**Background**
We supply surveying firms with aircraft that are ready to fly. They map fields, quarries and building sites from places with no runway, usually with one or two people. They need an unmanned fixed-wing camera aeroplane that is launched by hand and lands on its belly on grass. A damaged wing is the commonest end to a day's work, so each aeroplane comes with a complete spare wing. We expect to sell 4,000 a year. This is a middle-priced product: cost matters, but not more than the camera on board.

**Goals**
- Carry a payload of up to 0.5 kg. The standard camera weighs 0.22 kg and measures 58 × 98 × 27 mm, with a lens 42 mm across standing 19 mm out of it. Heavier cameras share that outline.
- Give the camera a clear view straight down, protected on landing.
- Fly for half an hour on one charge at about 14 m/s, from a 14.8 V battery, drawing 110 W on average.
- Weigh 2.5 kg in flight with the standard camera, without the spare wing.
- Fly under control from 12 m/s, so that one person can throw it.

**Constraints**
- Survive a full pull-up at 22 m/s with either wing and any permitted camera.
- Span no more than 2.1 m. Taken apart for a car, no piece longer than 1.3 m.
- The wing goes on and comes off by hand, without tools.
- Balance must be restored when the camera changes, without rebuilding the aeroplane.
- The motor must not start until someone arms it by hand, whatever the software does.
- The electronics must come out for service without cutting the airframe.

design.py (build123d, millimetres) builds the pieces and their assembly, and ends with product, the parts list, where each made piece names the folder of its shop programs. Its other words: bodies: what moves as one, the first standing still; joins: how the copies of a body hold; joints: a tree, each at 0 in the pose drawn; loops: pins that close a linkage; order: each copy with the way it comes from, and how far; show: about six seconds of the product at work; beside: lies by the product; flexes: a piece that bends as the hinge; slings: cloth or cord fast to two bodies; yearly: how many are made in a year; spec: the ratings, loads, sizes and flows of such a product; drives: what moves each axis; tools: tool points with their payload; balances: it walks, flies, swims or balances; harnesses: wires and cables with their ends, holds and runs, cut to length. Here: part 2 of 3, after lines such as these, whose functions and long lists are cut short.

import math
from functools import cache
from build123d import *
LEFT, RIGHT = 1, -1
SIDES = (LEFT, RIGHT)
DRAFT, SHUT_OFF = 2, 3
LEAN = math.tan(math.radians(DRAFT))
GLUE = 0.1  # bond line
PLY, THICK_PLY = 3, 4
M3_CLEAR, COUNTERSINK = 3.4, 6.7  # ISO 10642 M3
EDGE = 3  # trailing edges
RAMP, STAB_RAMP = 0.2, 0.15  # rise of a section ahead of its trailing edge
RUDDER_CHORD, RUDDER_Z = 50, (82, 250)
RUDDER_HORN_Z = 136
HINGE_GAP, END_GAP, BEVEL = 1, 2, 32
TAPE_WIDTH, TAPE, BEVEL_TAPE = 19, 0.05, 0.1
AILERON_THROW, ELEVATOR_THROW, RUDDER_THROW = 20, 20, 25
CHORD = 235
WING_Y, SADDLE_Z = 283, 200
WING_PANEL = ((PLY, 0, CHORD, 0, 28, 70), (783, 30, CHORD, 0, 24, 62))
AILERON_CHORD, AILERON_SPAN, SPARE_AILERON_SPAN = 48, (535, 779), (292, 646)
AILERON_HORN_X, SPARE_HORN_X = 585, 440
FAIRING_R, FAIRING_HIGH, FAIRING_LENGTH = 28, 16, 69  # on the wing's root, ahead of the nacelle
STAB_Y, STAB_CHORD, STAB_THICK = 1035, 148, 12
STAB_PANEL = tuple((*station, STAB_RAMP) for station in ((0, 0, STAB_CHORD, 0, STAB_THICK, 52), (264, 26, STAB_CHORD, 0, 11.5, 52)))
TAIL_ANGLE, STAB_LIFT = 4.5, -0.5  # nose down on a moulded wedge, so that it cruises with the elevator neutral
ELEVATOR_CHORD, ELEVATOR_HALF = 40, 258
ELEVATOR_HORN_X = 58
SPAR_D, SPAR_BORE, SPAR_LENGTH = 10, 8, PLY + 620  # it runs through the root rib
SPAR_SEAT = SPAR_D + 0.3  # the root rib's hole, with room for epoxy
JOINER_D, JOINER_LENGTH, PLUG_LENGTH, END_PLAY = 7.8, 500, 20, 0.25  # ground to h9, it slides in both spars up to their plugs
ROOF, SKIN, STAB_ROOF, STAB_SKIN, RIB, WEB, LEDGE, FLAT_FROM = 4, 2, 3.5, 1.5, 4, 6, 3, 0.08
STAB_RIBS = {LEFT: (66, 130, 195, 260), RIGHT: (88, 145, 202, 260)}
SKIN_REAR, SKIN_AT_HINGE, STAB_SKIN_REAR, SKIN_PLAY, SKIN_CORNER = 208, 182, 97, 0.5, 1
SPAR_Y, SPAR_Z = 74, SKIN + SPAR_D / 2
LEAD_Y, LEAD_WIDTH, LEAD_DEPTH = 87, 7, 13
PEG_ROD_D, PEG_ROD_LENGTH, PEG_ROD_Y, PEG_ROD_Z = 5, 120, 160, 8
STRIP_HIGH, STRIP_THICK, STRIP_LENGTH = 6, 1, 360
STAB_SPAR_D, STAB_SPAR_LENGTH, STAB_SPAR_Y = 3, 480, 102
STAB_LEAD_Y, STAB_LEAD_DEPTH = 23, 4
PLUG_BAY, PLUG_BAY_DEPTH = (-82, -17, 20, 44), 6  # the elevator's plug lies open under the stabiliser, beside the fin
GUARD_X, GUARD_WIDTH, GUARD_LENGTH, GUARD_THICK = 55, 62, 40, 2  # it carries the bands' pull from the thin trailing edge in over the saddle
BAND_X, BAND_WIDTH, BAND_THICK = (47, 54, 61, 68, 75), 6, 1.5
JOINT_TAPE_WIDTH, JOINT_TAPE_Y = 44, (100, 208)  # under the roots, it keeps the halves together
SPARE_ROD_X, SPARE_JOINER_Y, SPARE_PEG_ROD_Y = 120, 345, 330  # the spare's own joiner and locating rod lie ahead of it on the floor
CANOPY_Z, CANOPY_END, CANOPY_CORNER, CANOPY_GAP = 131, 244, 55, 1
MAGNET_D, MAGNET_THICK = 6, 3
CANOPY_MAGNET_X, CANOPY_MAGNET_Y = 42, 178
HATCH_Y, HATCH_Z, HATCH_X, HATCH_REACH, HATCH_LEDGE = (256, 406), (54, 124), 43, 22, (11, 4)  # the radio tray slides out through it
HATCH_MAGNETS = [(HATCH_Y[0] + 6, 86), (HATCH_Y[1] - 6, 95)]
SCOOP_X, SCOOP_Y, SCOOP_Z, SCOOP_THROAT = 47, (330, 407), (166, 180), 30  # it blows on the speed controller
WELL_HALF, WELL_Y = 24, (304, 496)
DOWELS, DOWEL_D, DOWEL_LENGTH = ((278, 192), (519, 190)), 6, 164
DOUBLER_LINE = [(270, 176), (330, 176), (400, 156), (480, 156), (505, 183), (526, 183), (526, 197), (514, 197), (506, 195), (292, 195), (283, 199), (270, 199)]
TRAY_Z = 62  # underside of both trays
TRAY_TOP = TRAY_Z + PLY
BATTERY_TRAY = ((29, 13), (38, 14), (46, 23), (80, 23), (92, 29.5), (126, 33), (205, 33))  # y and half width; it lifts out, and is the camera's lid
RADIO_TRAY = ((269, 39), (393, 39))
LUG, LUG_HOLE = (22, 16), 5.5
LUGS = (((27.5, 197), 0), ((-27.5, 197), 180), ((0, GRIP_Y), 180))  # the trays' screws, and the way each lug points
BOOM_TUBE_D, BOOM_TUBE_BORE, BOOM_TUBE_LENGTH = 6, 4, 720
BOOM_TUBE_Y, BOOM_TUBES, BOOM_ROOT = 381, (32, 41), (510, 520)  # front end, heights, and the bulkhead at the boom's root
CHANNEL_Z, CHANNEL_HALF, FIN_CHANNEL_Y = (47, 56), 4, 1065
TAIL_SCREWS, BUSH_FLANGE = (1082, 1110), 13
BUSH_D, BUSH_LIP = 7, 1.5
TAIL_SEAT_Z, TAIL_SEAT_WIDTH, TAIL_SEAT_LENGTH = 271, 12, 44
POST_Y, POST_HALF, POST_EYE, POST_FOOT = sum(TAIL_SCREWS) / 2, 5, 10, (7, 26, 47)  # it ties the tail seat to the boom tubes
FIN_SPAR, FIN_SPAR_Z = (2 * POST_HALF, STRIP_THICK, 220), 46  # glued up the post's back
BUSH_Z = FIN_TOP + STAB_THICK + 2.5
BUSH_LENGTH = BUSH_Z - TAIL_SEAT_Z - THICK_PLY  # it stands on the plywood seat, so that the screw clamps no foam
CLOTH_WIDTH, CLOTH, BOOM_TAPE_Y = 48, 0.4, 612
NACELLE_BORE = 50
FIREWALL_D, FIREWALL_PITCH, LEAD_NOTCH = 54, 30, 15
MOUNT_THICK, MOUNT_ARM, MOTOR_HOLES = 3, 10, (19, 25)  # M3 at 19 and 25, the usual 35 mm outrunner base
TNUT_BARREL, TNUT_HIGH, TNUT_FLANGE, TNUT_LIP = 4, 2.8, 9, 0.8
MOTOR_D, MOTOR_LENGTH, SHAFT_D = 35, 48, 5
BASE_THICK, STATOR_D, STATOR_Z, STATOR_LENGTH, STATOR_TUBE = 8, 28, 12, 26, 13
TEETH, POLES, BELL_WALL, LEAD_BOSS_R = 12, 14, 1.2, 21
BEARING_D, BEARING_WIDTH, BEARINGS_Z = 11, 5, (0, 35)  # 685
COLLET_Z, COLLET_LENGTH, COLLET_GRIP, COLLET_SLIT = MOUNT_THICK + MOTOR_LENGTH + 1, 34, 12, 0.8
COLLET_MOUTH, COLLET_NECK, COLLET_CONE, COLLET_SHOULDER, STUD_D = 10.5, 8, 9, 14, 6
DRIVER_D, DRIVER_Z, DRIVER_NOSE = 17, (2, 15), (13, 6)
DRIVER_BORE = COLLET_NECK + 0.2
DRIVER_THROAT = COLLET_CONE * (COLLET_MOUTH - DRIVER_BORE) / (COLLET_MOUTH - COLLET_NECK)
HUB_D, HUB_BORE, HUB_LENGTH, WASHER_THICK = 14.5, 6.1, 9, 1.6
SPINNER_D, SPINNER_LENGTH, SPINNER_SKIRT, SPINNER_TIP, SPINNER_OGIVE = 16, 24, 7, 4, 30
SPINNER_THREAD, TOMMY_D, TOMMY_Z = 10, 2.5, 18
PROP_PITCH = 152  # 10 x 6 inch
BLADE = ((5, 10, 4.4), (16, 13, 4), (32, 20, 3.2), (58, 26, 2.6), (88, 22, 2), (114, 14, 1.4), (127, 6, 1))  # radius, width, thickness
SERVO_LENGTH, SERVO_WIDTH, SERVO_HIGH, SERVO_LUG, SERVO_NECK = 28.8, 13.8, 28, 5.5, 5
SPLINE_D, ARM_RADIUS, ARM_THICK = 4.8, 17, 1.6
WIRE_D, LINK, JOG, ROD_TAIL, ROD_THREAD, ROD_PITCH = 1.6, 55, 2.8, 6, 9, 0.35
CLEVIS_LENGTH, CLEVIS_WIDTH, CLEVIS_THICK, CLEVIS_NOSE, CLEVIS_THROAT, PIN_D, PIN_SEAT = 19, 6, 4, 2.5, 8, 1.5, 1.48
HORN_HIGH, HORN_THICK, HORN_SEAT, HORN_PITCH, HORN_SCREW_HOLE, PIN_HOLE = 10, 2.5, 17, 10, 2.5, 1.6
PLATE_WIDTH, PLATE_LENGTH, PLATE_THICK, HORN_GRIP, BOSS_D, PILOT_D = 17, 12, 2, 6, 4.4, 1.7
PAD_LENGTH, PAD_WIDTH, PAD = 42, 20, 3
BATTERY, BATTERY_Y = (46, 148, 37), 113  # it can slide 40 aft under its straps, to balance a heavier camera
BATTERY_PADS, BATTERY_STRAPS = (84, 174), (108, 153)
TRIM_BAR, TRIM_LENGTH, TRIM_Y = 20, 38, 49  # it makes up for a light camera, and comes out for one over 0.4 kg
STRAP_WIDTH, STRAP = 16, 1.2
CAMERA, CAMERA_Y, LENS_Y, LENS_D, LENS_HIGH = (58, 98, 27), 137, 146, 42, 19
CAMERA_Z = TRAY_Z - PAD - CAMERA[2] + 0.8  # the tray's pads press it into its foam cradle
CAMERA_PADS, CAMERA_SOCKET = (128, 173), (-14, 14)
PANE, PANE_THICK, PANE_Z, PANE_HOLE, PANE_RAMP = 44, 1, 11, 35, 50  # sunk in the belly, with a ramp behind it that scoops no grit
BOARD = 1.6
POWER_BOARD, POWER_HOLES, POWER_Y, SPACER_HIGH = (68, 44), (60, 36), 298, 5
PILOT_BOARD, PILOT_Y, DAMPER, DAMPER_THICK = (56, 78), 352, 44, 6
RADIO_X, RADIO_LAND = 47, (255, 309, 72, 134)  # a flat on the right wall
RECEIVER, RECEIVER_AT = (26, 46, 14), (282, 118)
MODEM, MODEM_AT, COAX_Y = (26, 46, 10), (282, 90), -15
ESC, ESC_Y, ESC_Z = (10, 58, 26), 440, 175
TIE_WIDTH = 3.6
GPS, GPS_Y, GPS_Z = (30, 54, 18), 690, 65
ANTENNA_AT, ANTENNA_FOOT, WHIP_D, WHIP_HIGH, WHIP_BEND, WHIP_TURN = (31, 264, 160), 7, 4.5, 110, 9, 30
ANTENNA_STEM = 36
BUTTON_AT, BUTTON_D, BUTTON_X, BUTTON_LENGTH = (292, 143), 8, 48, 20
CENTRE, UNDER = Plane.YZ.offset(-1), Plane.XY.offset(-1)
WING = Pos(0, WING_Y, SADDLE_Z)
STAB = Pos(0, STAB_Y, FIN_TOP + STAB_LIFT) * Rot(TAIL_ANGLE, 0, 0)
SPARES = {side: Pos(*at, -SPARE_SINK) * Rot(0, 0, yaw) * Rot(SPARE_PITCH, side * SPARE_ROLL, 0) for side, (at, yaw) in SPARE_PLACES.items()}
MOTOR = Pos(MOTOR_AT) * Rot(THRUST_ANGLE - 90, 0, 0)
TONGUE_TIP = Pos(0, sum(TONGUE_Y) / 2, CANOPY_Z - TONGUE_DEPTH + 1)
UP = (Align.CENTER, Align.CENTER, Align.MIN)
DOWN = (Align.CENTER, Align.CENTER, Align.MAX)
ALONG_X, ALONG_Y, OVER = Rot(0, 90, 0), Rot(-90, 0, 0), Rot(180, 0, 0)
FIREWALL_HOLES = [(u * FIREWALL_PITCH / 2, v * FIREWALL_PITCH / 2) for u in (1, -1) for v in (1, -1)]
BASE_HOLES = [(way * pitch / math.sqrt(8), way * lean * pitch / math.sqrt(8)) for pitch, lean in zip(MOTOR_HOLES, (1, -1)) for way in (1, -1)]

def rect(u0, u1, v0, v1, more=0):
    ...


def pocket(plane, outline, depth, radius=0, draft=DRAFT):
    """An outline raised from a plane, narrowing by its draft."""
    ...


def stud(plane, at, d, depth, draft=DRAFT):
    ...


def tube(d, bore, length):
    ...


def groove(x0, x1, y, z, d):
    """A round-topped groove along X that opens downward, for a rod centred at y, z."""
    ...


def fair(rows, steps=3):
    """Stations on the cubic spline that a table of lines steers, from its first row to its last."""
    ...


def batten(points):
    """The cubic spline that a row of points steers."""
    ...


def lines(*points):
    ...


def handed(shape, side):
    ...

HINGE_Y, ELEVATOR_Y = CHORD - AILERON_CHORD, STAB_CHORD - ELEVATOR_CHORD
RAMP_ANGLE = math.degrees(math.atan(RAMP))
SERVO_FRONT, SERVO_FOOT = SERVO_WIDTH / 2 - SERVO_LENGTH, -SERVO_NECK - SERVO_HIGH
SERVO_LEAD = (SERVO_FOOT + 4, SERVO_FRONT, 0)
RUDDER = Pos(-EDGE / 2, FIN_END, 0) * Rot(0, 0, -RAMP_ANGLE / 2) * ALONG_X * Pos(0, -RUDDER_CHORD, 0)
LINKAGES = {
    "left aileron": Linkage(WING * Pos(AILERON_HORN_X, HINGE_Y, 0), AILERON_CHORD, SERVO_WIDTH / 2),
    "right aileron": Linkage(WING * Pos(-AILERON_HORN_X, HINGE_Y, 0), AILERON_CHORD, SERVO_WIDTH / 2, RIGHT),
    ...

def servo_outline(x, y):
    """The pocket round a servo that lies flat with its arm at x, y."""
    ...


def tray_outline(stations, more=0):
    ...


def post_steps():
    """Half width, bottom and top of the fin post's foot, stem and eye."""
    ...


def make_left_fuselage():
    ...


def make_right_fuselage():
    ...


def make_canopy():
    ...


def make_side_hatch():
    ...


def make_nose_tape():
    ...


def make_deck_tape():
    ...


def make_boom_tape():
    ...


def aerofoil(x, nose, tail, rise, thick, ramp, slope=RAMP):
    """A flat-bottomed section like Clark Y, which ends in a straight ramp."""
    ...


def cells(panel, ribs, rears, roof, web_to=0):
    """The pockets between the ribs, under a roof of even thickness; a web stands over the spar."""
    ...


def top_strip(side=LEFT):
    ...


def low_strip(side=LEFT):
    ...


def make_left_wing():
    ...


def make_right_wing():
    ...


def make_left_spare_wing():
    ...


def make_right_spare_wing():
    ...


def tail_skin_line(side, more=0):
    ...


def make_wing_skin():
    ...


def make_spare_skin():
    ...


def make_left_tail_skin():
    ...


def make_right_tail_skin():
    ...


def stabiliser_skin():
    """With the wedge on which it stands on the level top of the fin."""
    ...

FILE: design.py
def stabiliser_hollows():
    """The elevator's cut-out and the holes of the bushes; underneath the cells, the skins' rebates, spar groove, servo pocket, lead groove and plug bay"""
    servo, below = (STAB.inverse() * LINKAGES["elevator"].shaft).position, Plane.XY.offset(-7)
    lead_x, riser, half, bay = servo.X + SERVO_LEAD[0], FIN_CHANNEL_Y - STAB_Y + 5, LEAD_WIDTH / 2, PLUG_BAY[1] - 6
    front, rear = STAB_LEAD_Y - 4, STAB_LEAD_Y + 4
    way = [(bay, front), (lead_x + half, front), (lead_x + half, servo.Y), (lead_x - half, servo.Y), (lead_x - half, rear), (CHANNEL_HALF + 1, rear), (CHANNEL_HALF + 1, riser), (bay, riser)]
    return [
        pocket(UNDER, rect(-ELEVATOR_HALF - END_GAP, ELEVATOR_HALF + END_GAP, ELEVATOR_Y - HINGE_GAP, STAB_CHORD + 5), 16),
        *(handed(pocket(UNDER, tail_skin_line(side, SKIN_PLAY), STAB_SKIN + 1), side) for side in SIDES),
        *(handed(cells(STAB_PANEL, STAB_RIBS[side], [STAB_SKIN_REAR] * 3, STAB_ROOF), side) for side in SIDES),
        groove(-STAB_SPAR_LENGTH / 2 - 1, STAB_SPAR_LENGTH / 2 + 1, STAB_SPAR_Y, STAB_SPAR_D / 2, STAB_SPAR_D),
        pocket(UNDER, servo_outline(servo.X, servo.Y), servo.Z + SERVO_WIDTH / 2 + 1 + GLUE),
        pocket(below, way, STAB_LEAD_DEPTH + 7),
        pocket(UNDER, rect(*PLUG_BAY), PLUG_BAY_DEPTH + 1, 4),
        *(stud(below, (0, seat.position.Y), BUSH_D + 3.6, STAB_THICK + 8, TAIL_ANGLE + 0.5) for seat in bush_places()),
    ]


def bush_places():
    return [STAB.inverse() * Pos(0, y, BUSH_Z) for y in TAIL_SCREWS]


def bush_seats():
    return [place * stud(Plane.YX.offset(-5), (0, 0), BUSH_FLANGE + 2.5, 5, 8) for place in bush_places()]


def make_stabiliser():
    with BuildPart() as tail:
        add(stabiliser_skin())
        for hollow in stabiliser_hollows() + bush_seats():
            add(hollow, mode=Mode.SUBTRACT)
    return tail.part


def surface_section(chord, slope):
    front = HINGE_GAP / 2
    thick = EDGE + slope * (chord - front)
    return [(front, thick), (front + 0.6, thick - EDGE), (front + thick * math.tan(math.radians(BEVEL)), 0), (chord - EDGE * LEAN, 0), (chord, EDGE)]


def surface_skin(chord, span, slope):
    """A wedge about the middle of its span, hinged at its top front edge and bevelled under it."""
    section = surface_section(chord, slope)
    thick = section[0][1]
    with BuildPart() as wedge:
        with BuildSketch(Plane.YZ):
            Polygon(*section, align=None)
        extrude(amount=span / 2, both=True)
        for side in SIDES:
            split(bisect_by=Plane((side * (span / 2 - GLUE), 0, thick), z_dir=(-side, 0, LEAN)))
    return wedge.part


def horn_seat(x):
    """The backing plate's recess and the holes of its bosses"""
    above = Plane.YX.offset(-HORN_GRIP - 8)
    recess = pocket(above, rect(HORN_SEAT - PLATE_LENGTH / 2, HORN_SEAT + PLATE_LENGTH / 2, x - PLATE_WIDTH / 2, x + PLATE_WIDTH / 2, 1), 8, 2.5)
    return [recess, *(stud(above, (HORN_SEAT, x + side * HORN_PITCH / 2), BOSS_D + 1.2, HORN_GRIP + 9) for side in SIDES)]


def control_surface(chord, span, horn_x, slope):
    with BuildPart() as surface:
        add(surface_skin(chord, span, slope))
        for hollow in horn_seat(horn_x):
            add(hollow, mode=Mode.SUBTRACT)
    return surface.part


def length(ends):
    return ends[1] - ends[0]


def middle(ends):
    return sum(ends) / 2


SURFACES = {  # chord, span, place of the horn from the middle, slope of the top
    "left aileron": (AILERON_CHORD, length(AILERON_SPAN), AILERON_HORN_X - middle(AILERON_SPAN), RAMP),
    "right aileron": (AILERON_CHORD, length(AILERON_SPAN), middle(AILERON_SPAN) - AILERON_HORN_X, RAMP),
    "elevator": (ELEVATOR_CHORD, 2 * ELEVATOR_HALF, ELEVATOR_HORN_X, STAB_RAMP),
    "rudder": (RUDDER_CHORD, length(RUDDER_Z), middle(RUDDER_Z) - RUDDER_HORN_Z, RAMP),
    "left spare aileron": (AILERON_CHORD, length(SPARE_AILERON_SPAN), SPARE_HORN_X - middle(SPARE_AILERON_SPAN), RAMP),
    "right spare aileron": (AILERON_CHORD, length(SPARE_AILERON_SPAN), middle(SPARE_AILERON_SPAN) - SPARE_HORN_X, RAMP),
}


def make_left_aileron():
    return control_surface(*SURFACES["left aileron"])


def make_right_aileron():
    return control_surface(*SURFACES["right aileron"])


def make_elevator():
    return control_surface(*SURFACES["elevator"])


def make_rudder():
    return control_surface(*SURFACES["rudder"])


def make_left_spare_aileron():
    return control_surface(*SURFACES["left spare aileron"])


def make_right_spare_aileron():
    return control_surface(*SURFACES["right spare aileron"])


def bevel_tape(name, foot, lean):
    """Cloth tape folded into a hinge's bevel, so that no load peels the film on top. The fixed face rises from y = foot and leans aft"""
    chord, span, _, slope = SURFACES[name]
    (front, thick), knee, heel = surface_section(chord, slope)[:3]
    fixed = [(foot + z * math.tan(math.radians(lean)), z) for z in (1, thick)]
    moving = [(front, thick), knee, (heel[0] + (knee[0] - heel[0]) / knee[1], 1)]
    inside = [(y + way * BEVEL_TAPE, min(z, thick - BEVEL_TAPE)) for way, face in ((1, fixed), (-1, moving)) for y, z in face]
    with BuildPart() as tape:
        with BuildSketch(Plane.YZ):
            Polygon(*inside, *reversed(fixed + moving), align=None)
        extrude(amount=span / 2 - END_GAP, both=True)
    return tape.part


def make_aileron_bevel_tape():
    return bevel_tape("left aileron", 0.05 - HINGE_GAP, SHUT_OFF)


def make_spare_bevel_tape():
    return bevel_tape("left spare aileron", 0.05 - HINGE_GAP, SHUT_OFF)


def make_elevator_bevel_tape():
    return bevel_tape("elevator", 0.05 - HINGE_GAP, DRAFT)


def make_rudder_bevel_tape():
    return bevel_tape("rudder", -HINGE_GAP / 2 - (EDGE + RAMP * RUDDER_CHORD) * RAMP / 2, RAMP_ANGLE / 2)


def slab(width, depth, thick, radius):
    with BuildPart() as piece:
        with BuildSketch():
            RectangleRounded(width, depth, radius)
        extrude(amount=thick)
    return piece.part


def make_aileron_hinge():
    return slab(length(AILERON_SPAN) - 2 * END_GAP, TAPE_WIDTH, TAPE, 1)


def make_spare_hinge():
    return slab(length(SPARE_AILERON_SPAN) - 2 * END_GAP, TAPE_WIDTH, TAPE, 1)


def make_elevator_hinge():
    return slab(2 * ELEVATOR_HALF - 2 * END_GAP, TAPE_WIDTH, TAPE, 1)


def make_rudder_hinge():
    return slab(length(RUDDER_Z) - 2 * END_GAP, TAPE_WIDTH, TAPE, 1)


def make_band_guard():
    return slab(GUARD_WIDTH, GUARD_LENGTH, GUARD_THICK, 3)


def make_joint_tape():
    return slab(JOINT_TAPE_WIDTH, length(JOINT_TAPE_Y), CLOTH, 1)


def make_camera_window():
    return slab(PANE, PANE, PANE_THICK, 3)


def make_foam_pad():
    return slab(PAD_LENGTH, PAD_WIDTH, PAD, 2)


def make_damping_pad():
    return slab(DAMPER, DAMPER, DAMPER_THICK, 3)


# ---------------------------------------------------------------- plywood


def make_root_rib():
    """Glued round the spar's mouth, it keeps the joiner from splitting the tube"""
    with BuildPart() as rib:
        extrude(Face(aerofoil(0, *WING_PANEL[0][1:])), PLY, dir=(1, 0, 0))
        with BuildSketch(Plane.YZ):
            Polygon(*rect(CHORD - FAIRING_LENGTH, CHORD - 1, EDGE - 1, FAIRING_HIGH), align=None)
        extrude(amount=PLY)
        with BuildSketch(Plane.YZ):
            with Locations((42, 13), (122, 12)):
                SlotOverall(40, 12)
            with Locations((SPAR_Y, SPAR_Z)):
                Circle(SPAR_SEAT / 2)
            with Locations((PEG_ROD_Y, PEG_ROD_Z)):
                Circle(PEG_ROD_D / 2 + GLUE)
        extrude(amount=PLY, mode=Mode.SUBTRACT)
    return rib.part


def make_saddle_doubler():
    with BuildPart() as doubler:
        with BuildSketch(Plane.YZ) as side:
            Polygon(*DOUBLER_LINE, align=None)
            fillet(side.vertices(), 3)
            with Locations(*DOWELS):
                Circle(DOWEL_D / 2 + GLUE, mode=Mode.SUBTRACT)
            with Locations((SCOOP_Y[1] - SCOOP_THROAT / 2, middle(SCOOP_Z))):
                RectangleRounded(SCOOP_THROAT, length(SCOOP_Z), 4, mode=Mode.SUBTRACT)
            with Locations((ESC_Y, ESC_Z)), GridLocations(0, ESC[2] + STRAP, 1, 2):
                SlotOverall(TIE_WIDTH + 4, 3, mode=Mode.SUBTRACT)
        extrude(amount=PLY)
    return doubler.part


def make_battery_tray():
    with BuildPart() as tray:
        with BuildSketch() as plan:
            Polygon(*tray_outline(BATTERY_TRAY), align=None)
            fillet(plan.vertices(), 3)
            with Locations(*[(side * (BATTERY[0] + STRAP) / 2, y) for y in BATTERY_STRAPS for side in SIDES]):
                SlotOverall(STRAP_WIDTH + 4, 3, rotation=90, mode=Mode.SUBTRACT)
            with Locations(*[at for at, _ in LUGS[:2]]):
                Circle(M3_CLEAR / 2 + 0.3, mode=Mode.SUBTRACT)
        extrude(amount=PLY)
    return tray.part


def make_radio_tray():
    with BuildPart() as tray:
        with BuildSketch() as plan:
            Polygon(*tray_outline(RADIO_TRAY), align=None)
            fillet(plan.vertices(), 3)
            with Locations((0, POWER_Y)):
                SlotOverall(46, 22, mode=Mode.SUBTRACT)
            with Locations(LUGS[2][0]):
                Circle(M3_CLEAR / 2 + 0.3, mode=Mode.SUBTRACT)
            with Locations(*POWER_POSTS):
                Circle(TNUT_BARREL / 2, mode=Mode.SUBTRACT)
        extrude(amount=PLY)
    return tray.part


def make_firewall():
    with BuildPart() as wall:
        with BuildSketch():
            Circle(FIREWALL_D / 2)
            Circle(6, mode=Mode.SUBTRACT)
            with Locations(*FIREWALL_HOLES):
                Circle(TNUT_BARREL / 2, mode=Mode.SUBTRACT)
            with Locations((0, FIREWALL_D / 2)):
                RectangleRounded(LEAD_NOTCH, 24, 2, mode=Mode.SUBTRACT)
        extrude(amount=THICK_PLY)
    return wall.part


def make_tail_seat():
    with BuildPart() as seat:
        with BuildSketch():
            RectangleRounded(TAIL_SEAT_WIDTH, TAIL_SEAT_LENGTH, 2)
            with GridLocations(0, length(TAIL_SCREWS), 1, 2):
                Circle(TNUT_BARREL / 2, mode=Mode.SUBTRACT)
        extrude(amount=THICK_PLY)
    return seat.part


def make_fin_post():
    """The tail seat passes through its eye, and both boom tubes through its foot."""
    with BuildPart() as post:
        with BuildSketch(Plane.XZ) as front:
            for half, z0, z1 in post_steps():
                Polygon(*rect(-half, half, z0, z1), align=None)
            fillet(front.vertices(), 0.8)
            Polygon(*rect(-TAIL_SEAT_WIDTH / 2, TAIL_SEAT_WIDTH / 2, TAIL_SEAT_Z, TAIL_SEAT_Z + THICK_PLY, GLUE), align=None, mode=Mode.SUBTRACT)
            with Locations(*[(0, z) for z in BOOM_TUBES]):
                Circle(BOOM_TUBE_D / 2 + GLUE, mode=Mode.SUBTRACT)
        extrude(amount=PLY)
    return post.part


def make_tray_lug():
    """Glued into the foam, it carries the blind nut of a tray's screw."""
    with BuildPart() as lug:
        with BuildSketch():
            with Locations((LUG[0] / 2 - LUG_HOLE, 0)):
                RectangleRounded(*LUG, 1)
            Circle(TNUT_BARREL / 2, mode=Mode.SUBTRACT)
        extrude(amount=THICK_PLY)
    return lug.part


# ---------------------------------------------------------------- nylon mouldings and the pushrod


def bush_bore():
    return stud(Plane.XY.offset(-BUSH_LENGTH - 0.5), (0, 0), M3_CLEAR + 0.3, BUSH_LENGTH + 0.5 + BUSH_LIP, 0.55)


def make_tail_bush():
    with BuildPart() as bush:
        with BuildSketch():
            Circle(BUSH_FLANGE / 2)
        extrude(amount=BUSH_LIP, taper=10)
        with BuildSketch():
            Circle(BUSH_D / 2)
        extrude(amount=-BUSH_LENGTH, taper=0.6)
        add(bush_bore(), mode=Mode.SUBTRACT)
    return bush.part


def make_horn(drilled=True):
    """Its hole lies under the hinge line"""
    with BuildPart() as horn:
        with BuildSketch(Plane.YZ):
            with BuildLine():
                ThreePointArc((-2.5, -HORN_HIGH), (-0.7, -HORN_HIGH - 2.4), (2, -HORN_HIGH - 2))
                Polyline((2, -HORN_HIGH - 2), (HORN_SEAT + 5, -1), (HORN_SEAT - 5, -1), (-1.5, -HORN_HIGH + 2.5), (-2.5, -HORN_HIGH))
            make_face()
        extrude(amount=HORN_THICK / 2, both=True)
        foot = rect(HORN_SEAT - PLATE_LENGTH / 2, HORN_SEAT + PLATE_LENGTH / 2, -PLATE_THICK, 0, 0.02)
        add(pocket(Plane.YZ, foot, PLATE_WIDTH / 2, draft=0.55))
        mirror(about=Plane.YZ)
        if drilled:
            with Locations(Pos(0, 0, -HORN_HIGH) * ALONG_X):
                Cylinder(PIN_HOLE / 2, 2 * HORN_THICK, mode=Mode.SUBTRACT)
            with Locations(*[(side * HORN_PITCH / 2, HORN_SEAT) for side in SIDES]):
                Hole(HORN_SCREW_HOLE / 2)
    return horn.part


def make_backing_plate():
    """Its bosses reach through the foam and take the horn's screws"""
    with BuildPart() as plate:
        with BuildSketch():
            RectangleRounded(PLATE_WIDTH, PLATE_LENGTH, 2)
        extrude(amount=PLATE_THICK)
        with GridLocations(HORN_PITCH, 0, 2, 1):
            Cone(BOSS_D / 2 - 0.1, BOSS_D / 2, HORN_GRIP, align=DOWN)
            Cylinder(PILOT_D / 2, 3 * HORN_GRIP, mode=Mode.SUBTRACT)
    return plate.part


def make_clevis(drilled=True):
    """A fork about its pin, screwed onto the pushrod to set the trim"""
    with BuildPart() as clevis:
        with BuildSketch():
            with Locations((0, CLEVIS_NOSE - CLEVIS_LENGTH / 2)):
                RectangleRounded(CLEVIS_WIDTH, CLEVIS_LENGTH, 0.6)
            RectangleRounded(HORN_THICK + 0.4, 2 * CLEVIS_THROAT, 0.6, mode=Mode.SUBTRACT)
        extrude(amount=CLEVIS_THICK / 2, both=True)
        if drilled:
            Cylinder(PIN_SEAT / 2, 2 * CLEVIS_WIDTH, rotation=(0, 90, 0), mode=Mode.SUBTRACT)
            with Locations(Pos(0, CLEVIS_NOSE - CLEVIS_LENGTH, 0) * ALONG_Y):
                Cylinder(WIRE_D / 2, CLEVIS_LENGTH - CLEVIS_THROAT, align=UP, mode=Mode.SUBTRACT)
    return clevis.part


ROD_LENGTH = LINK + CLEVIS_NOSE - CLEVIS_LENGTH + ROD_THREAD - 2


def make_pushrod():
    """A Z-bend for the servo arm and an M1.6 thread for the clevis"""
    with BuildPart() as rod:
        with BuildLine() as path:
            FilletPolyline((-JOG, -ROD_TAIL), (-JOG, 0), (JOG, 0), (JOG, ROD_LENGTH), radius=WIRE_D)
        with BuildSketch(Plane((-JOG, -ROD_TAIL, 0), z_dir=(0, 1, 0))):
            Circle(WIRE_D / 2)
        sweep(path=path.line)
    return rod.part


def blade_slope(radius):
    """Rise of the chord across the blade: true pitch outboard, eased into the hub."""
    return min(PROP_PITCH / (2 * math.pi * radius), 0.2 + radius / 60)


def blade_stations():
    return fair([(*station, blade_slope(station[0])) for station in BLADE])


def make_propeller():
    """A pusher that turns anticlockwise seen from behind, so that its drag tightens the nut"""
    sections = []
    for r, width, thick, slope in blade_stations():
        at = lambda u, lift: (r, -u * width, u * width * slope + lift)
        front = [at(-0.5, 0), at(-0.5, -0.45 * thick), at(-0.15, -1.05 * thick), at(0.2, -0.6 * thick), at(0.5, -0.4)]
        back = [at(0.5, 0.4), at(0.1, 0.3 * thick), at(-0.5, 0.45 * thick), at(-0.5, 0)]
        sections.append(Wire([batten(front), *lines(front[-1], back[0]), batten(back)]))
    with BuildPart() as propeller:
        with BuildSketch():
            Circle(HUB_D / 2)
        extrude(amount=HUB_LENGTH / 2, both=True, taper=1)
        with PolarLocations(0, 2):
            add(Solid.make_loft(sections))
        Cylinder(HUB_BORE / 2, HUB_LENGTH, mode=Mode.SUBTRACT)
    return propeller.part


# ---------------------------------------------------------------- steel and aluminium


def make_trim_weight():
    with BuildPart() as weight:
        Box(TRIM_LENGTH, TRIM_BAR, TRIM_BAR)
    return weight.part


def make_cross_mount(countersunk=True):
    with BuildPart() as mount:
        with BuildSketch() as plan:
            for angle in (45, -45):
                SlotOverall(NACELLE_BORE - 0.6, MOUNT_ARM, rotation=angle)
            fillet(plan.vertices().sort_by_distance((0, 0, 0))[:4], 8)
            Circle(4.5, mode=Mode.SUBTRACT)
            with Locations(*FIREWALL_HOLES):
                Circle(M3_CLEAR / 2, mode=Mode.SUBTRACT)
        extrude(amount=MOUNT_THICK)
        if countersunk:
            with Locations(*[Pos(x, y, 0) * OVER for x, y in BASE_HOLES]):
                CounterSinkHole(M3_CLEAR / 2, COUNTERSINK / 2, counter_sink_angle=90)
    return mount.part


def turned(profile):
    """A body of revolution about Z from (radius, z) corners."""
    with BuildPart() as body:
        with BuildSketch(Plane.XZ):
            Polygon(*profile, align=None)
        revolve(axis=Axis.Z)
    return body.part


def cone_radius(z):
    return (COLLET_MOUTH + (COLLET_NECK - COLLET_MOUTH) * z / COLLET_CONE) / 2


def make_collet():
    """Its slit cone closes on the 5 mm shaft as the nut draws it into the driver."""
    neck, stem = COLLET_NECK / 2, STUD_D / 2
    with BuildPart() as collet:
        add(turned([(0, 0), (cone_radius(0), 0), (neck, COLLET_CONE), (neck, COLLET_SHOULDER), (stem, COLLET_SHOULDER), (stem, COLLET_LENGTH - 0.8), (stem - 0.8, COLLET_LENGTH), (0, COLLET_LENGTH)]))
        Cylinder(SHAFT_D / 2, COLLET_GRIP, align=UP, mode=Mode.SUBTRACT)
        Box(2 * COLLET_MOUTH, COLLET_SLIT, COLLET_CONE + 1, align=UP, mode=Mode.SUBTRACT)
    return collet.part


def make_prop_driver():
    (front, rear), (nose, taper), r, bore = DRIVER_Z, DRIVER_NOSE, DRIVER_D / 2, DRIVER_BORE / 2
    return turned([(cone_radius(front), front), (nose / 2, front), (r, front + taper), (r, rear), (bore, rear), (bore, DRIVER_THROAT)])


def make_spinner_nut():
    r, tip = SPINNER_D / 2, (SPINNER_TIP / 2, SPINNER_LENGTH)
    with BuildPart() as nut:
        with BuildSketch(Plane.XZ):
            with BuildLine():
                Polyline(tip, (0, SPINNER_LENGTH), (0, 0), (r, 0), (r, SPINNER_SKIRT))
                RadiusArc((r, SPINNER_SKIRT), tip, -SPINNER_OGIVE)
            make_face()
        revolve(axis=Axis.Z)
        Cylinder(STUD_D / 2, SPINNER_THREAD, align=UP, mode=Mode.SUBTRACT)
        Cylinder(STUD_D / 2 - 0.5, SPINNER_THREAD + 3, align=UP, mode=Mode.SUBTRACT)
        with Locations(Pos(0, 0, TOMMY_Z) * ALONG_X):
            Cylinder(TOMMY_D / 2, SPINNER_D, mode=Mode.SUBTRACT)
    return nut.part


# ---------------------------------------------------------------- bought: the motor, from the face of its base


def make_motor_base():
    with BuildPart() as base:
        add(turned([(0, 0), (MOTOR_D / 2 - 2, 0), (MOTOR_D / 2, 3), (MOTOR_D / 2, BASE_THICK), (0, BASE_THICK)]))
        Cylinder(STATOR_TUBE / 2, BEARINGS_Z[1] + BEARING_WIDTH, align=UP)
        with Locations((0, LEAD_BOSS_R - 2, 2)):
            Box(LEAD_NOTCH - 2, 8.5, BASE_THICK - 2, align=UP)
        Cylinder(BEARING_D / 2 - 0.7, MOTOR_LENGTH, align=UP, mode=Mode.SUBTRACT)
        with Locations(*[(0, 0, z) for z in BEARINGS_Z]):
            Cylinder(BEARING_D / 2, BEARING_WIDTH, align=UP, mode=Mode.SUBTRACT)
        with Locations(*BASE_HOLES):
            Cylinder(1.5, BASE_THICK, align=UP, mode=Mode.SUBTRACT)
        with PolarLocations(11.5, 4):
            Cylinder(2.5, BASE_THICK, align=UP, mode=Mode.SUBTRACT)
    return base.part


def make_motor_stator():
    with BuildPart() as stator:
        with BuildSketch(Plane.XY.offset(STATOR_Z)):
            Circle(STATOR_D / 2)
            Circle(STATOR_D / 2 - 1, mode=Mode.SUBTRACT)
            with PolarLocations(STATOR_D / 2, TEETH, 180 / TEETH):
                Rectangle(4, 1.6, mode=Mode.SUBTRACT)
            with PolarLocations(10.5, TEETH):
                Rectangle(6, 2)
            Circle(STATOR_TUBE / 2 + 2)
            Circle(STATOR_TUBE / 2, mode=Mode.SUBTRACT)
        extrude(amount=STATOR_LENGTH)
    return stator.part


def make_motor_winding():
    with BuildPart() as winding:
        with Locations((0, 0, STATOR_Z + STATOR_LENGTH / 2)):
            with PolarLocations(10.7, TEETH):
                Box(4, 4.2, STATOR_LENGTH + 4)
                Box(4, 2, STATOR_LENGTH, mode=Mode.SUBTRACT)
        with Locations((0, 0, STATOR_Z - 3)):
            add(tube(23, 20, 1.5))
    return winding.part


def make_motor_bearing():
    return tube(BEARING_D, SHAFT_D, BEARING_WIDTH)


def make_motor_bell():
    r, skirt, roof, seat = MOTOR_D / 2, BASE_THICK + 1, MOTOR_LENGTH - 6, BEARINGS_Z[1] + BEARING_WIDTH
    with BuildPart() as bell:
        add(turned([(r - BELL_WALL, skirt), (r, skirt), (r, roof + 1), (r - 6, MOTOR_LENGTH), (SHAFT_D / 2, MOTOR_LENGTH), (SHAFT_D / 2, seat), (3.4, seat), (3.4, roof), (r - BELL_WALL, roof)]))
        with Locations((0, 0, roof)):
            with PolarLocations(11, 6):
                Cylinder(3.2, 8, align=UP, mode=Mode.SUBTRACT)
    return bell.part


def make_motor_magnets():
    """Fourteen neodymium poles on their spacing ring."""
    outer, inner = MOTOR_D - 2 * BELL_WALL, STATOR_D + 0.8
    with BuildPart() as poles:
        with Locations((0, 0, STATOR_Z)):
            add(tube(outer, inner, STATOR_LENGTH + 1))
            with PolarLocations(outer / 2, POLES):
                Box(6, 1.6, STATOR_LENGTH, align=UP, mode=Mode.SUBTRACT)
    return poles.part


def make_motor_shaft():
    """With its retaining collar."""
    end = COLLET_Z - MOUNT_THICK + COLLET_GRIP - 1
    return turned([(0, -6), (SHAFT_D / 2, -6), (SHAFT_D / 2, -5), (4, -5), (4, -0.6), (3.4, 0), (SHAFT_D / 2, 0), (SHAFT_D / 2, end - 0.4), (SHAFT_D / 2 - 0.4, end), (0, end)])


# ---------------------------------------------------------------- bought: servos, equipment and small parts


def make_servo():
    """Its shaft lies along X, with the arm at the origin."""
    centre = SERVO_FRONT + SERVO_LENGTH / 2
    with BuildPart() as case:
        with BuildSketch(Plane.YZ.offset(SERVO_FOOT)):
            with Locations((centre, 0)):
                RectangleRounded(SERVO_LENGTH, SERVO_WIDTH, 1)
        extrude(amount=SERVO_HIGH)
        with BuildSketch(Plane.YZ.offset(-SERVO_NECK - 7)):
            with Locations((centre, 0)):
                RectangleRounded(SERVO_LENGTH + 2 * SERVO_LUG, SERVO_WIDTH, 1)
                with GridLocations(SERVO_LENGTH + SERVO_LUG, 0, 2, 1):
                    Circle(1.1, mode=Mode.SUBTRACT)
        extrude(amount=2)
        with BuildSketch(Plane.YZ.offset(-SERVO_NECK)):
            Circle(6)
            with Locations((-7, 0)):
                Circle(3.5)
        extrude(amount=2.2)
        with BuildSketch(Plane.YZ):
            Circle(SPLINE_D / 2 + 0.05)
        extrude(amount=-SERVO_NECK - 6, mode=Mode.SUBTRACT)
    return case.part

def make_servo_arm():
    """Output shaft, arm and arm screw."""
    with BuildPart() as arm:
        with BuildSketch(Plane.YZ):
            Circle(3.8)
            Polygon((-3.6, 0), (-2.4, -ARM_RADIUS), (2.4, -ARM_RADIUS), (3.6, 0), align=None)
            with Locations((0, -ARM_RADIUS)):
                Circle(2.4)
            with Locations((0, -ARM_RADIUS), (0, 4 - ARM_RADIUS), (0, 8 - ARM_RADIUS)):
                Circle(WIRE_D / 2 + 0.05, mode=Mode.SUBTRACT)
        extrude(amount=ARM_THICK / 2, both=True)
        add(ALONG_X * turned([(0, -SERVO_NECK - 6), (SPLINE_D / 2, -SERVO_NECK - 6), (SPLINE_D / 2, -2.6), (3.5, -2.6), (3.5, 0), (2.2, 0), (2.2, 1.6), (1.4, 2.2), (0, 2.2)]))
    return arm.part


def case(size, radius):
    with BuildPart() as unit:
        Box(*size, align=UP)
        fillet(unit.edges(), radius)
    return unit.part


def make_battery():
    return case(BATTERY, 3)


def make_camera():
    """It looks straight down through the belly"""
    with BuildPart() as camera:
        add(case(CAMERA, 3))
        with Locations((0, LENS_Y - CAMERA_Y, 0)):
            add(turned([(0, 0), (0, 2 - LENS_HIGH), (11, 2 - LENS_HIGH), (12, -LENS_HIGH), (16, -LENS_HIGH), (16, -8), (LENS_D / 2, -8), (LENS_D / 2, 0)]))
        with Locations((CAMERA_SOCKET[0], CAMERA[1] / 2, CAMERA_SOCKET[1])):
            Box(7, 11, 1.9, mode=Mode.SUBTRACT)  # micro USB socket
    return camera.part


def make_speed_controller():
    """Three 3.5 mm bullet sockets stand in its rear end."""
    with BuildPart() as unit:
        add(case(ESC, 2))
        with Locations(*[Pos(0, ESC[1] / 2 - 1, ESC[2] / 2 + step) * ALONG_Y for step in (-7, 0, 7)]):
            Cylinder(2.5, 4, align=UP)
    return unit.part


def make_receiver():
    with BuildPart() as unit:
        add(case(RECEIVER, 1.5))
        with Locations((0, RECEIVER[1] / 2, RECEIVER[2] / 2)):
            Box(8.2, 13, 3, mode=Mode.SUBTRACT)  # servo socket, three pins at 2.54
    return unit.part


def make_modem():
    with BuildPart() as unit:
        add(case(MODEM, 1.5))
        with Locations((0, MODEM[1] / 2, MODEM[2] / 2)):
            Box(6.8, 7, 4.6, mode=Mode.SUBTRACT)  # JST GH socket
        with Locations((0, COAX_Y, MODEM[2])):
            Cylinder(1, 1, align=UP)  # U.FL socket
    return unit.part


def make_gps_receiver():
    with BuildPart() as unit:
        add(case((*GPS[:2], GPS[2] - 4), 2))
        with Locations((0, 3, GPS[2] - 8)):
            add(case((GPS[0] - 4, GPS[1] - 12, 8), 2))
    return unit.part


def make_antenna():
    """A rubber whip, swept a little aft, on a foot that is glued into the pod."""
    radius = WHIP_HIGH / math.radians(2 * WHIP_BEND)
    with BuildPart() as antenna:
        Cylinder(ANTENNA_FOOT / 2, ANTENNA_STEM, align=UP)
        with BuildLine(Plane.YZ):
            whip = JernArc((0, ANTENNA_STEM), (0, 1), radius, -2 * WHIP_BEND)
        with BuildSketch(Plane.XY.offset(ANTENNA_STEM)):
            Circle(WHIP_D / 2)
        sweep()
        bend = math.radians(2 * WHIP_BEND)
        with Locations(Pos(0, radius * (1 - math.cos(bend)), ANTENNA_STEM + radius * math.sin(bend)) * Rot(-2 * WHIP_BEND, 0, 0)):
            add(turned([(0, -13), (2.8, -13), (3.4, -10), (3.4, 1), (2, 3), (0, 3)]))
    return antenna.part


def make_arming_button():
    return turned([(0, -BUTTON_LENGTH), (BUTTON_D / 2, -BUTTON_LENGTH), (BUTTON_D / 2, 0), (5.5, 0), (5.5, 1.5), (3, 1.5), (3, 3.5), (0, 3.5)])


def strap(width, high, broad):
    """A strap or tie, closed round its load and the plywood."""
    with BuildPart() as loop:
        with BuildSketch(Plane.XZ):
            with Locations((0, high / 2)):
                RectangleRounded(width + 2 * STRAP, high + 2 * STRAP, 1 + STRAP)
                RectangleRounded(width, high, 1, mode=Mode.SUBTRACT)
        extrude(amount=broad / 2, both=True)
    return loop.part


def make_battery_strap():
    return strap(BATTERY[0], PLY + PAD + BATTERY[2], STRAP_WIDTH)


def make_controller_tie():
    return strap(ESC[0] + PAD + PLY, ESC[2], TIE_WIDTH)


def make_wing_band():
    """A rubber band: an eye round each dowel, its two strands lying together over the wing"""
    root, outer = WING_PANEL
    share = (BAND_X[1] - root[0]) / (outer[0] - root[0])
    back = aerofoil(*(a + (b - a) * share for a, b in zip(root, outer))).edges().sort_by(Axis.Z)[-1]
    crest = sorted((p.Y, p.Z) for p in back.positions([k**2 / 144 for k in range(1, 12)]))
    (y0, z0), (y1, z1) = eyes = [(y - WING_Y, z - SADDLE_Z) for y, z in DOWELS]
    tail = [(CHORD - GUARD_LENGTH, EDGE + RAMP * GUARD_LENGTH + GUARD_THICK), (CHORD + 0.5, EDGE + GUARD_THICK), (y1, z1)]
    with BuildPart() as band:
        with BuildSketch(Plane.YZ):
            with BuildLine():
                Spline(*crest)
                Polyline(crest[-1], *tail, (y1, z1 - 20), (y0, z0 - 20), (y0, z0), crest[0])
            inside = make_face()
            offset(amount=2 * BAND_THICK)
            add(inside, mode=Mode.SUBTRACT)
            Polygon((y0 - 9, z0), (y0 - 9, z0 - 30), (y1 + 9, z1 - 30), (y1 + 9, z1), align=None, mode=Mode.SUBTRACT)
            with Locations(*eyes):
                Circle(DOWEL_D / 2 + BAND_THICK)
                Circle(DOWEL_D / 2, mode=Mode.SUBTRACT)
        extrude(amount=BAND_WIDTH / 2, both=True)
    return band.part


def make_wing_spar():
    return tube(SPAR_D, SPAR_BORE, SPAR_LENGTH)


def make_wing_joiner():
    return turned([(0, 0), (JOINER_D / 2 - 1, 0), (JOINER_D / 2, 1), (JOINER_D / 2, JOINER_LENGTH - 1), (JOINER_D / 2 - 1, JOINER_LENGTH), (0, JOINER_LENGTH)])


def make_spar_plug():
    return tube(JOINER_D, 0, PLUG_LENGTH)


def make_locating_rod():
    return tube(PEG_ROD_D, 0, PEG_ROD_LENGTH)


def make_wing_dowel():
    return tube(DOWEL_D, 0, DOWEL_LENGTH)


def make_boom_tube():
    return tube(BOOM_TUBE_D, BOOM_TUBE_BORE, BOOM_TUBE_LENGTH)


def make_fin_spar():
    with BuildPart() as strip:
        Box(*FIN_SPAR, align=UP)
    return strip.part


def make_stabiliser_spar():
    return tube(STAB_SPAR_D, 0, STAB_SPAR_LENGTH)


def make_wing_stiffener():
    with BuildPart() as strip:
        Box(STRIP_LENGTH, STRIP_THICK, STRIP_HIGH)
    return strip.part


def make_magnet():
    return tube(MAGNET_D, 0, MAGNET_THICK)


def make_clevis_pin():
    """The knurl on its last 1.2 bites into the fork."""
    r, knurl = PIN_D / 2, PIN_SEAT / 2 + 0.045
    return turned([(0, 0), (r - 0.15, 0), (r, 0.3), (r, CLEVIS_WIDTH - 1.4), (knurl, CLEVIS_WIDTH - 1.2), (knurl, CLEVIS_WIDTH), (0, CLEVIS_WIDTH)])


def make_spacer():
    return tube(6, 3.2, SPACER_HIGH)


def make_prop_washer():
    return tube(12, 6.4, WASHER_THICK)


def make_blind_nut():
    return turned([(1.5, -TNUT_LIP), (TNUT_FLANGE / 2, -TNUT_LIP), (TNUT_FLANGE / 2, 0), (TNUT_BARREL / 2, 0), (TNUT_BARREL / 2, TNUT_HIGH), (1.5, TNUT_HIGH)])


def socket_screw(profile, top, key):
    with BuildPart() as screw:
        add(turned(profile))
        with BuildSketch(Plane.XY.offset(top)):
            RegularPolygon(key / 2, 6, major_radius=False)
        extrude(amount=-1.3, mode=Mode.SUBTRACT)
    return screw.part


def cap_screw(shank):
    return socket_screw([(0, -shank), (1.5, -shank), (1.5, 0), (2.75, 0), (2.75, 2.7), (2.5, 3), (0, 3)], 3, 2.5)


def make_mount_screw():
    return cap_screw(8)


def make_tray_screw():
    return cap_screw(8)


def make_board_screw():
    return cap_screw(10)


def make_tail_screw():
    return cap_screw(25)


def make_motor_screw():
    return socket_screw([(0, -8), (1.5, -8), (1.5, -1.85), (3.35, 0), (0, 0)], 0, 2)


def make_horn_screw():
    with BuildPart() as screw:
        add(turned([(0, -9.5), (0.2, -9.5), (1.1, -7.7), (1.1, 0), (2.1, 0), (2.1, 1.1), (1.4, 1.8), (0, 1.8)]))
        with Locations((0, 0, 1.8)):
            Box(2.2, 0.5, 2, mode=Mode.SUBTRACT)
            Box(0.5, 2.2, 2, mode=Mode.SUBTRACT)
    return screw.part


# ---------------------------------------------------------------- circuit boards

BOARD_CORNER, BOARD_HOLE = 3, 3.2


def make_power_board():
    with BuildPart() as board:
        with BuildSketch():
            RectangleRounded(*POWER_BOARD, BOARD_CORNER)
            with GridLocations(*POWER_HOLES, 2, 2):
                Circle(BOARD_HOLE / 2, mode=Mode.SUBTRACT)
        extrude(amount=BOARD)
    return board.part


def make_autopilot_board():
    return slab(*PILOT_BOARD, BOARD, BOARD_CORNER)


# ---------------------------------------------------------------- places

links = list(LINKAGES.values())
HALVES = [(WING, LEFT), (WING, RIGHT), (SPARES[LEFT], LEFT), (SPARES[RIGHT], RIGHT)]
AILERONS = [place * Pos(side * middle(span), HINGE_Y, 0) for (place, side), span in zip(HALVES, [AILERON_SPAN] * 2 + [SPARE_AILERON_SPAN] * 2)]
ELEVATOR = STAB * Pos(0, ELEVATOR_Y, 0)
RUDDER_MIDDLE = RUDDER * Pos(-middle(RUDDER_Z), 0, 0)
MOTOR_BASE = MOTOR * Pos(0, 0, MOUNT_THICK)
COLLET = MOTOR * Pos(0, 0, COLLET_Z)
ON_PAD = TRAY_TOP + PAD
POWER_Z, PILOT_Z = TRAY_TOP + SPACER_HIGH, TRAY_TOP + DAMPER_THICK
POWER_POSTS = [(u * POWER_HOLES[0] / 2, POWER_Y + v * POWER_HOLES[1] / 2) for u in SIDES for v in SIDES]
DOUBLER_FACE = WELL_HALF - PLY
ESC_X = DOUBLER_FACE - PAD - ESC[0] / 2
RECEIVER_PLACE, MODEM_PLACE = RADIOS = [Pos(PAD - RADIO_X, *at) * ALONG_X for at in (RECEIVER_AT, MODEM_AT)]
PADS = [
    *(Pos(0, y, TRAY_TOP) for y in BATTERY_PADS),
    *(Pos(0, y, TRAY_Z - PAD) for y in CAMERA_PADS),
    *(place * Pos(0, 0, -PAD) * Rot(0, 0, 90) for place in RADIOS),
    Plane.YZ.location * Pos(ESC_Y, ESC_Z, DOUBLER_FACE - PAD),
]
MAGNETS = [
    *(Pos(side * CANOPY_MAGNET_X, CANOPY_MAGNET_Y, z) for z in (CANOPY_Z - MAGNET_THICK, CANOPY_Z) for side in SIDES),
    *(Pos(x, y, z) * ALONG_X for x in (HATCH_X - MAGNET_THICK, HATCH_X) for y, z in HATCH_MAGNETS),
    TONGUE_TIP * Pos(0, 0, -MAGNET_THICK),
    TONGUE_TIP,
]
LUG_PLACES = [Pos(*at, TRAY_Z - THICK_PLY) * Rot(0, 0, turn) for at, turn in LUGS]
PILOT = Pos(0, PILOT_Y, PILOT_Z) * Rot(0, 0, -90)
BLIND_NUTS = [*(MOTOR * Pos(x, y, -THICK_PLY) for x, y in FIREWALL_HOLES), *(Pos(0, y, TAIL_SEAT_Z) for y in TAIL_SCREWS), *(Pos(*at, TRAY_Z) for at in POWER_POSTS), *LUG_PLACES]


def turned_over(side, thick):
    return Location() if side == LEFT else Pos(0, 0, thick) * Rot(0, 180, 0)


def on_ramp(ahead, slope=RAMP):
    """On the sloping top of a section, so far ahead of its trailing edge."""
    return Pos(0, 0, EDGE + slope * ahead) * Rot(-math.degrees(math.atan(slope)), 0, 0)


def across(y, z, span):
    return Pos(-span / 2, y, z) * ALONG_X


def copies(piece, places):
    return [place * piece for place in places]


if __name__ == "__main__":
    assembly = Compound(children=[
        Location() * make_right_fuselage(),  # Right fuselage-1
        Location() * make_left_fuselage(),  # Left fuselage-1
        Location() * make_canopy(),  # Canopy-1
        Location() * make_side_hatch(),  # Side hatch-1
        Location() * make_nose_tape(),  # Nose tape-1
        Location() * make_deck_tape(),  # Deck tape-1
        Location() * make_boom_tape(),  # Boom tape-1
        *copies(make_magnet(), MAGNETS),  # Magnet
        *copies(make_saddle_doubler(), [Pos(DOUBLER_FACE, 0, 0), Pos(-WELL_HALF, 0, 0)]),  # Saddle doubler
        *copies(make_wing_dowel(), [across(y, z, DOWEL_LENGTH) for y, z in DOWELS]),  # Wing dowel
        *copies(make_boom_tube(), [Pos(0, BOOM_TUBE_Y, z) * ALONG_Y for z in BOOM_TUBES]),  # Boom tube
        Pos(0, POST_Y + PLY / 2, 0) * make_fin_post(),  # Fin post-1
        Pos(0, POST_Y + (PLY + STRIP_THICK) / 2, FIN_SPAR_Z) * make_fin_spar(),  # Fin spar-1
        *copies(make_tray_lug(), LUG_PLACES),  # Tray lug
        *copies(make_tray_screw(), [Pos(*at, TRAY_TOP) for at, _ in LUGS]),  # Tray screw, nylon patch
        Pos(0, 0, TRAY_Z) * make_battery_tray(),  # Battery tray-1
        Pos(0, 0, TRAY_Z) * make_radio_tray(),  # Radio tray-1
        Pos(0, middle(TAIL_SCREWS), TAIL_SEAT_Z) * make_tail_seat(),  # Tail seat-1
        MOTOR * Pos(0, 0, -THICK_PLY) * make_firewall(),  # Firewall-1
        *copies(make_blind_nut(), BLIND_NUTS),  # Blind nut
        WING * make_left_wing(),  # Left wing-1
        WING * make_right_wing(),  # Right wing-1
        SPARES[LEFT] * make_left_spare_wing(),  # Left spare wing-1
        SPARES[RIGHT] * make_right_spare_wing(),  # Right spare wing-1
        *copies(make_root_rib(), [place * Pos(min(side, 0) * PLY, 0, 0) for place, side in HALVES]),  # Root rib
        *copies(make_wing_spar(), [place * Pos(0, SPAR_Y, SPAR_Z) * Rot(0, side * 90, 0) for place, side in HALVES]),  # Wing spar
        *copies(make_spar_plug(), [place * Pos(side * (JOINER_LENGTH / 2 + END_PLAY), SPAR_Y, SPAR_Z) * Rot(0, side * 90, 0) for place, side in HALVES]),  # Spar plug
        *copies(make_wing_skin(), [place * turned_over(side, SKIN) for place, side in HALVES[:2]]),  # Wing skin
        *copies(make_spare_skin(), [place * turned_over(side, SKIN) for place, side in HALVES[2:]]),  # Spare skin
        *copies(make_wing_stiffener(), [WING * strip(side) for strip in (top_strip, low_strip) for side in SIDES]),  # Wing stiffener
        *copies(make_wing_joiner(), [WING * across(SPAR_Y, SPAR_Z, JOINER_LENGTH), Pos(SPARE_ROD_X, SPARE_JOINER_Y, JOINER_D / 2) * ALONG_X]),  # Wing joiner
        *copies(make_locating_rod(), [WING * across(PEG_ROD_Y, PEG_ROD_Z, PEG_ROD_LENGTH), Pos(SPARE_ROD_X, SPARE_PEG_ROD_Y, PEG_ROD_D / 2) * ALONG_X]),  # Locating rod
        WING * Pos(0, middle(JOINT_TAPE_Y), -CLOTH) * make_joint_tape(),  # Joint tape-1
        *copies(make_band_guard(), [place * Pos(side * GUARD_X, CHORD - GUARD_LENGTH / 2, 0) * on_ramp(GUARD_LENGTH / 2) for place, side in HALVES]),  # Band guard
        *copies(make_wing_band(), [WING * Pos(side * x, 0, 0) for x in BAND_X for side in SIDES]),  # Wing band
        AILERONS[0] * make_left_aileron(),  # Left aileron-1
        AILERONS[1] * make_right_aileron(),  # Right aileron-1
        AILERONS[2] * make_left_spare_aileron(),  # Left spare aileron-1
        AILERONS[3] * make_right_spare_aileron(),  # Right spare aileron-1
        *copies(make_aileron_hinge(), [place * on_ramp(AILERON_CHORD) for place in AILERONS[:2]]),  # Aileron hinge
        *copies(make_spare_hinge(), [place * on_ramp(AILERON_CHORD) for place in AILERONS[2:]]),  # Spare hinge
        *copies(make_aileron_bevel_tape(), AILERONS[:2]),  # Aileron bevel tape
        *copies(make_spare_bevel_tape(), AILERONS[2:]),  # Spare bevel tape
        STAB * make_stabiliser(),  # Stabiliser-1
        STAB * make_left_tail_skin(),  # Left tail skin-1
        STAB * turned_over(RIGHT, STAB_SKIN) * make_right_tail_skin(),  # Right tail skin-1
        STAB * across(STAB_SPAR_Y, STAB_SPAR_D / 2, STAB_SPAR_LENGTH) * make_stabiliser_spar(),  # Stabiliser spar-1
        *copies(make_tail_bush(), [Pos(0, y, BUSH_Z) for y in TAIL_SCREWS]),  # Tail bush
        *copies(make_tail_screw(), [Pos(0, y, BUSH_Z + BUSH_LIP) for y in TAIL_SCREWS]),  # Tail screw, nylon patch
        ELEVATOR * make_elevator(),  # Elevator-1
        ELEVATOR * on_ramp(ELEVATOR_CHORD, STAB_RAMP) * make_elevator_hinge(),  # Elevator hinge-1
        ELEVATOR * make_elevator_bevel_tape(),  # Elevator bevel tape-1
        RUDDER_MIDDLE * make_rudder(),  # Rudder-1
        RUDDER_MIDDLE * on_ramp(RUDDER_CHORD) * make_rudder_hinge(),  # Rudder hinge-1
        RUDDER_MIDDLE * make_rudder_bevel_tape(),  # Rudder bevel tape-1
        *copies(make_servo(), [link.servo for link in links]),  # Servo
        *copies(make_servo_arm(), [link.arm for link in links]),  # Servo arm
        *copies(make_pushrod(), [link.rod for link in links]),  # Pushrod
        *copies(make_clevis(), [link.clevis for link in links]),  # Clevis
        *copies(make_clevis_pin(), [link.clevis * across(0, 0, CLEVIS_WIDTH) for link in links]),  # Clevis pin
        *copies(make_horn(), [link.face for link in links]),  # Horn
        *copies(make_backing_plate(), [link.plate for link in links]),  # Backing plate
        *copies(make_horn_screw(), [place for link in links for place in link.screws]),  # Horn screw
        MOTOR * make_cross_mount(),  # Cross mount-1
        *copies(make_mount_screw(), [MOTOR_BASE * Pos(x, y, 0) for x, y in FIREWALL_HOLES]),  # Mount screw, thread lock
        *copies(make_motor_screw(), [MOTOR * Pos(x, y, 0) * OVER for x, y in BASE_HOLES]),  # Motor screw, thread lock
        MOTOR_BASE * make_motor_base(),  # Motor base-1
        MOTOR_BASE * make_motor_stator(),  # Motor stator-1
        MOTOR_BASE * make_motor_winding(),  # Motor winding-1
        *copies(make_motor_bearing(), [MOTOR_BASE * Pos(0, 0, z) for z in BEARINGS_Z]),  # Motor bearing
        MOTOR_BASE * make_motor_bell(),  # Motor bell-1
        MOTOR_BASE * make_motor_magnets(),  # Motor magnets-1
        MOTOR_BASE * make_motor_shaft(),  # Motor shaft-1
        COLLET * make_collet(),  # Collet-1
        COLLET * make_prop_driver(),  # Prop driver-1
        COLLET * Pos(0, 0, DRIVER_Z[1] + HUB_LENGTH / 2) * make_propeller(),  # Propeller-1
        COLLET * Pos(0, 0, DRIVER_Z[1] + HUB_LENGTH) * make_prop_washer(),  # Prop washer-1
        COLLET * Pos(0, 0, DRIVER_Z[1] + HUB_LENGTH + WASHER_THICK) * make_spinner_nut(),  # Spinner nut-1
        *copies(make_foam_pad(), PADS),  # Foam pad
        Pos(0, BATTERY_Y, ON_PAD) * make_battery(),  # Battery-1
        *copies(make_battery_strap(), [Pos(0, y, TRAY_Z) for y in BATTERY_STRAPS]),  # Battery strap
        Pos(0, CAMERA_Y, CAMERA_Z) * make_camera(),  # Camera-1
        Pos(0, LENS_Y, PANE_Z - PANE_THICK) * make_camera_window(),  # Camera window-1
        Pos(0, TRIM_Y, TRAY_Z - TRIM_BAR / 2) * make_trim_weight(),  # Trim weight-1
        Pos(0, POWER_Y, POWER_Z) * Rot(0, 0, 180) * make_power_board(),  # Power board-1
        *copies(make_spacer(), [Pos(*at, TRAY_TOP) for at in POWER_POSTS]),  # Spacer
        *copies(make_board_screw(), [Pos(*at, POWER_Z + BOARD) for at in POWER_POSTS]),  # Board screw, thread lock
        Pos(0, PILOT_Y, TRAY_TOP) * make_damping_pad(),  # Damping pad-1
        PILOT * make_autopilot_board(),  # Autopilot board-1
        RECEIVER_PLACE * make_receiver(),  # Receiver-1
        MODEM_PLACE * make_modem(),  # Modem-1
        Pos(ESC_X, ESC_Y, ESC_Z - ESC[2] / 2) * make_speed_controller(),  # Speed controller-1
        Pos(ESC_X + (PAD + PLY) / 2, ESC_Y, ESC_Z - ESC[2] / 2) * make_controller_tie(),  # Controller tie-1
        Pos(0, GPS_Y, GPS_Z) * make_gps_receiver(),  # GPS receiver-1
        Pos(ANTENNA_AT) * Rot(0, 0, WHIP_TURN) * make_antenna(),  # Antenna-1
        Pos(BUTTON_X, *BUTTON_AT) * ALONG_X * make_arming_button(),  # Arming button-1
    ])


# ---------------------------------------------------------------- the product


def point(place, *at):
    return list((place * Pos(*at)).position) if at else list(place.position)


def way(place, *along):
    return list((place * Pos(*along)).position - place.position)


def some(name, *numbers):
    return [f"{name}-{n}" for n in numbers]


def made(name, material, finish, **more):
    return {name: {"folder": name.lower().replace(" ", "_"), "material": material, "finish": finish, **more}}


def foam(name):
    return made(name, "foam", "#f1f1ee plastic")


def bought(what, material, finish, grams, **more):
    return {"bought": what, "material": material, "finish": finish, "grams": grams, **more}


def carbon(what, grams):
    return bought(f"pultruded carbon {what}", "carbon fibre", "#1c1c1e plastic", grams)


def tapped(d, pitch, start, end, male=False):
    return {"male": male, "d": d, "pitch": pitch, "from": start, "to": end}


def put(names, direction=None, travel=30, **more):
    step = {"put": [names] if isinstance(names, str) else names, **more}
    return step if direction is None else {**step, "from": direction, "travel": travel}


def glued(name, *others):
    return [[name, other, "glue"] for other in others]


ABOVE, BELOW, PORT, STARBOARD, AFT = [0, 0, 1], [0, 0, -1], [1, 0, 0], [-1, 0, 0], way(MOTOR, 0, 0, 1)
AHEAD = way(MOTOR, 0, 0, -1)
SHELLS = ("Right fuselage-1", "Left fuselage-1")
WINGS = ("Left wing-1", "Right wing-1", "Left spare wing-1", "Right spare wing-1")
FLAPS = ("Left aileron-1", "Right aileron-1", "Left spare aileron-1", "Right spare aileron-1")
SKINS = (*some("Wing skin", 1, 2), *some("Spare skin", 1, 2))
HINGES = (*some("Aileron hinge", 1, 2), *some("Spare hinge", 1, 2))
WING_CONTROLS = (1, 2, 5, 6)
CONTROLS = [  # joint, surface, hinge, what it hangs on, throw
    ("left aileron", FLAPS[0], HINGES[0], WINGS[0], AILERON_THROW),
    ("right aileron", FLAPS[1], HINGES[1], WINGS[1], AILERON_THROW),
    ("elevator", "Elevator-1", "Elevator hinge-1", "Stabiliser-1", ELEVATOR_THROW),
    ("rudder", "Rudder-1", "Rudder hinge-1", "Left fuselage-1", RUDDER_THROW),
    ("left spare aileron", FLAPS[2], HINGES[2], WINGS[2], AILERON_THROW),
    ("right spare aileron", FLAPS[3], HINGES[3], WINGS[3], AILERON_THROW),
]
BEVEL_TAPES = (*some("Aileron bevel tape", 1, 2), "Elevator bevel tape-1", "Rudder bevel tape-1", *some("Spare bevel tape", 1, 2))
OUTRUNNER = "brushless outrunner motor 3548, 870 rpm/V, 14.8 V 32 A 550 W, 12 teeth 14 poles, sensorless"
MICRO_SERVO = "metal-gear micro servo 4.8-6 V 0.3 N m, with potentiometer and two ball bearings"
GREY_TAPE, RED, BLACK, NYLON = "#5b5f66 fabric", "#e8392c plastic", "black plastic", "white plastic"
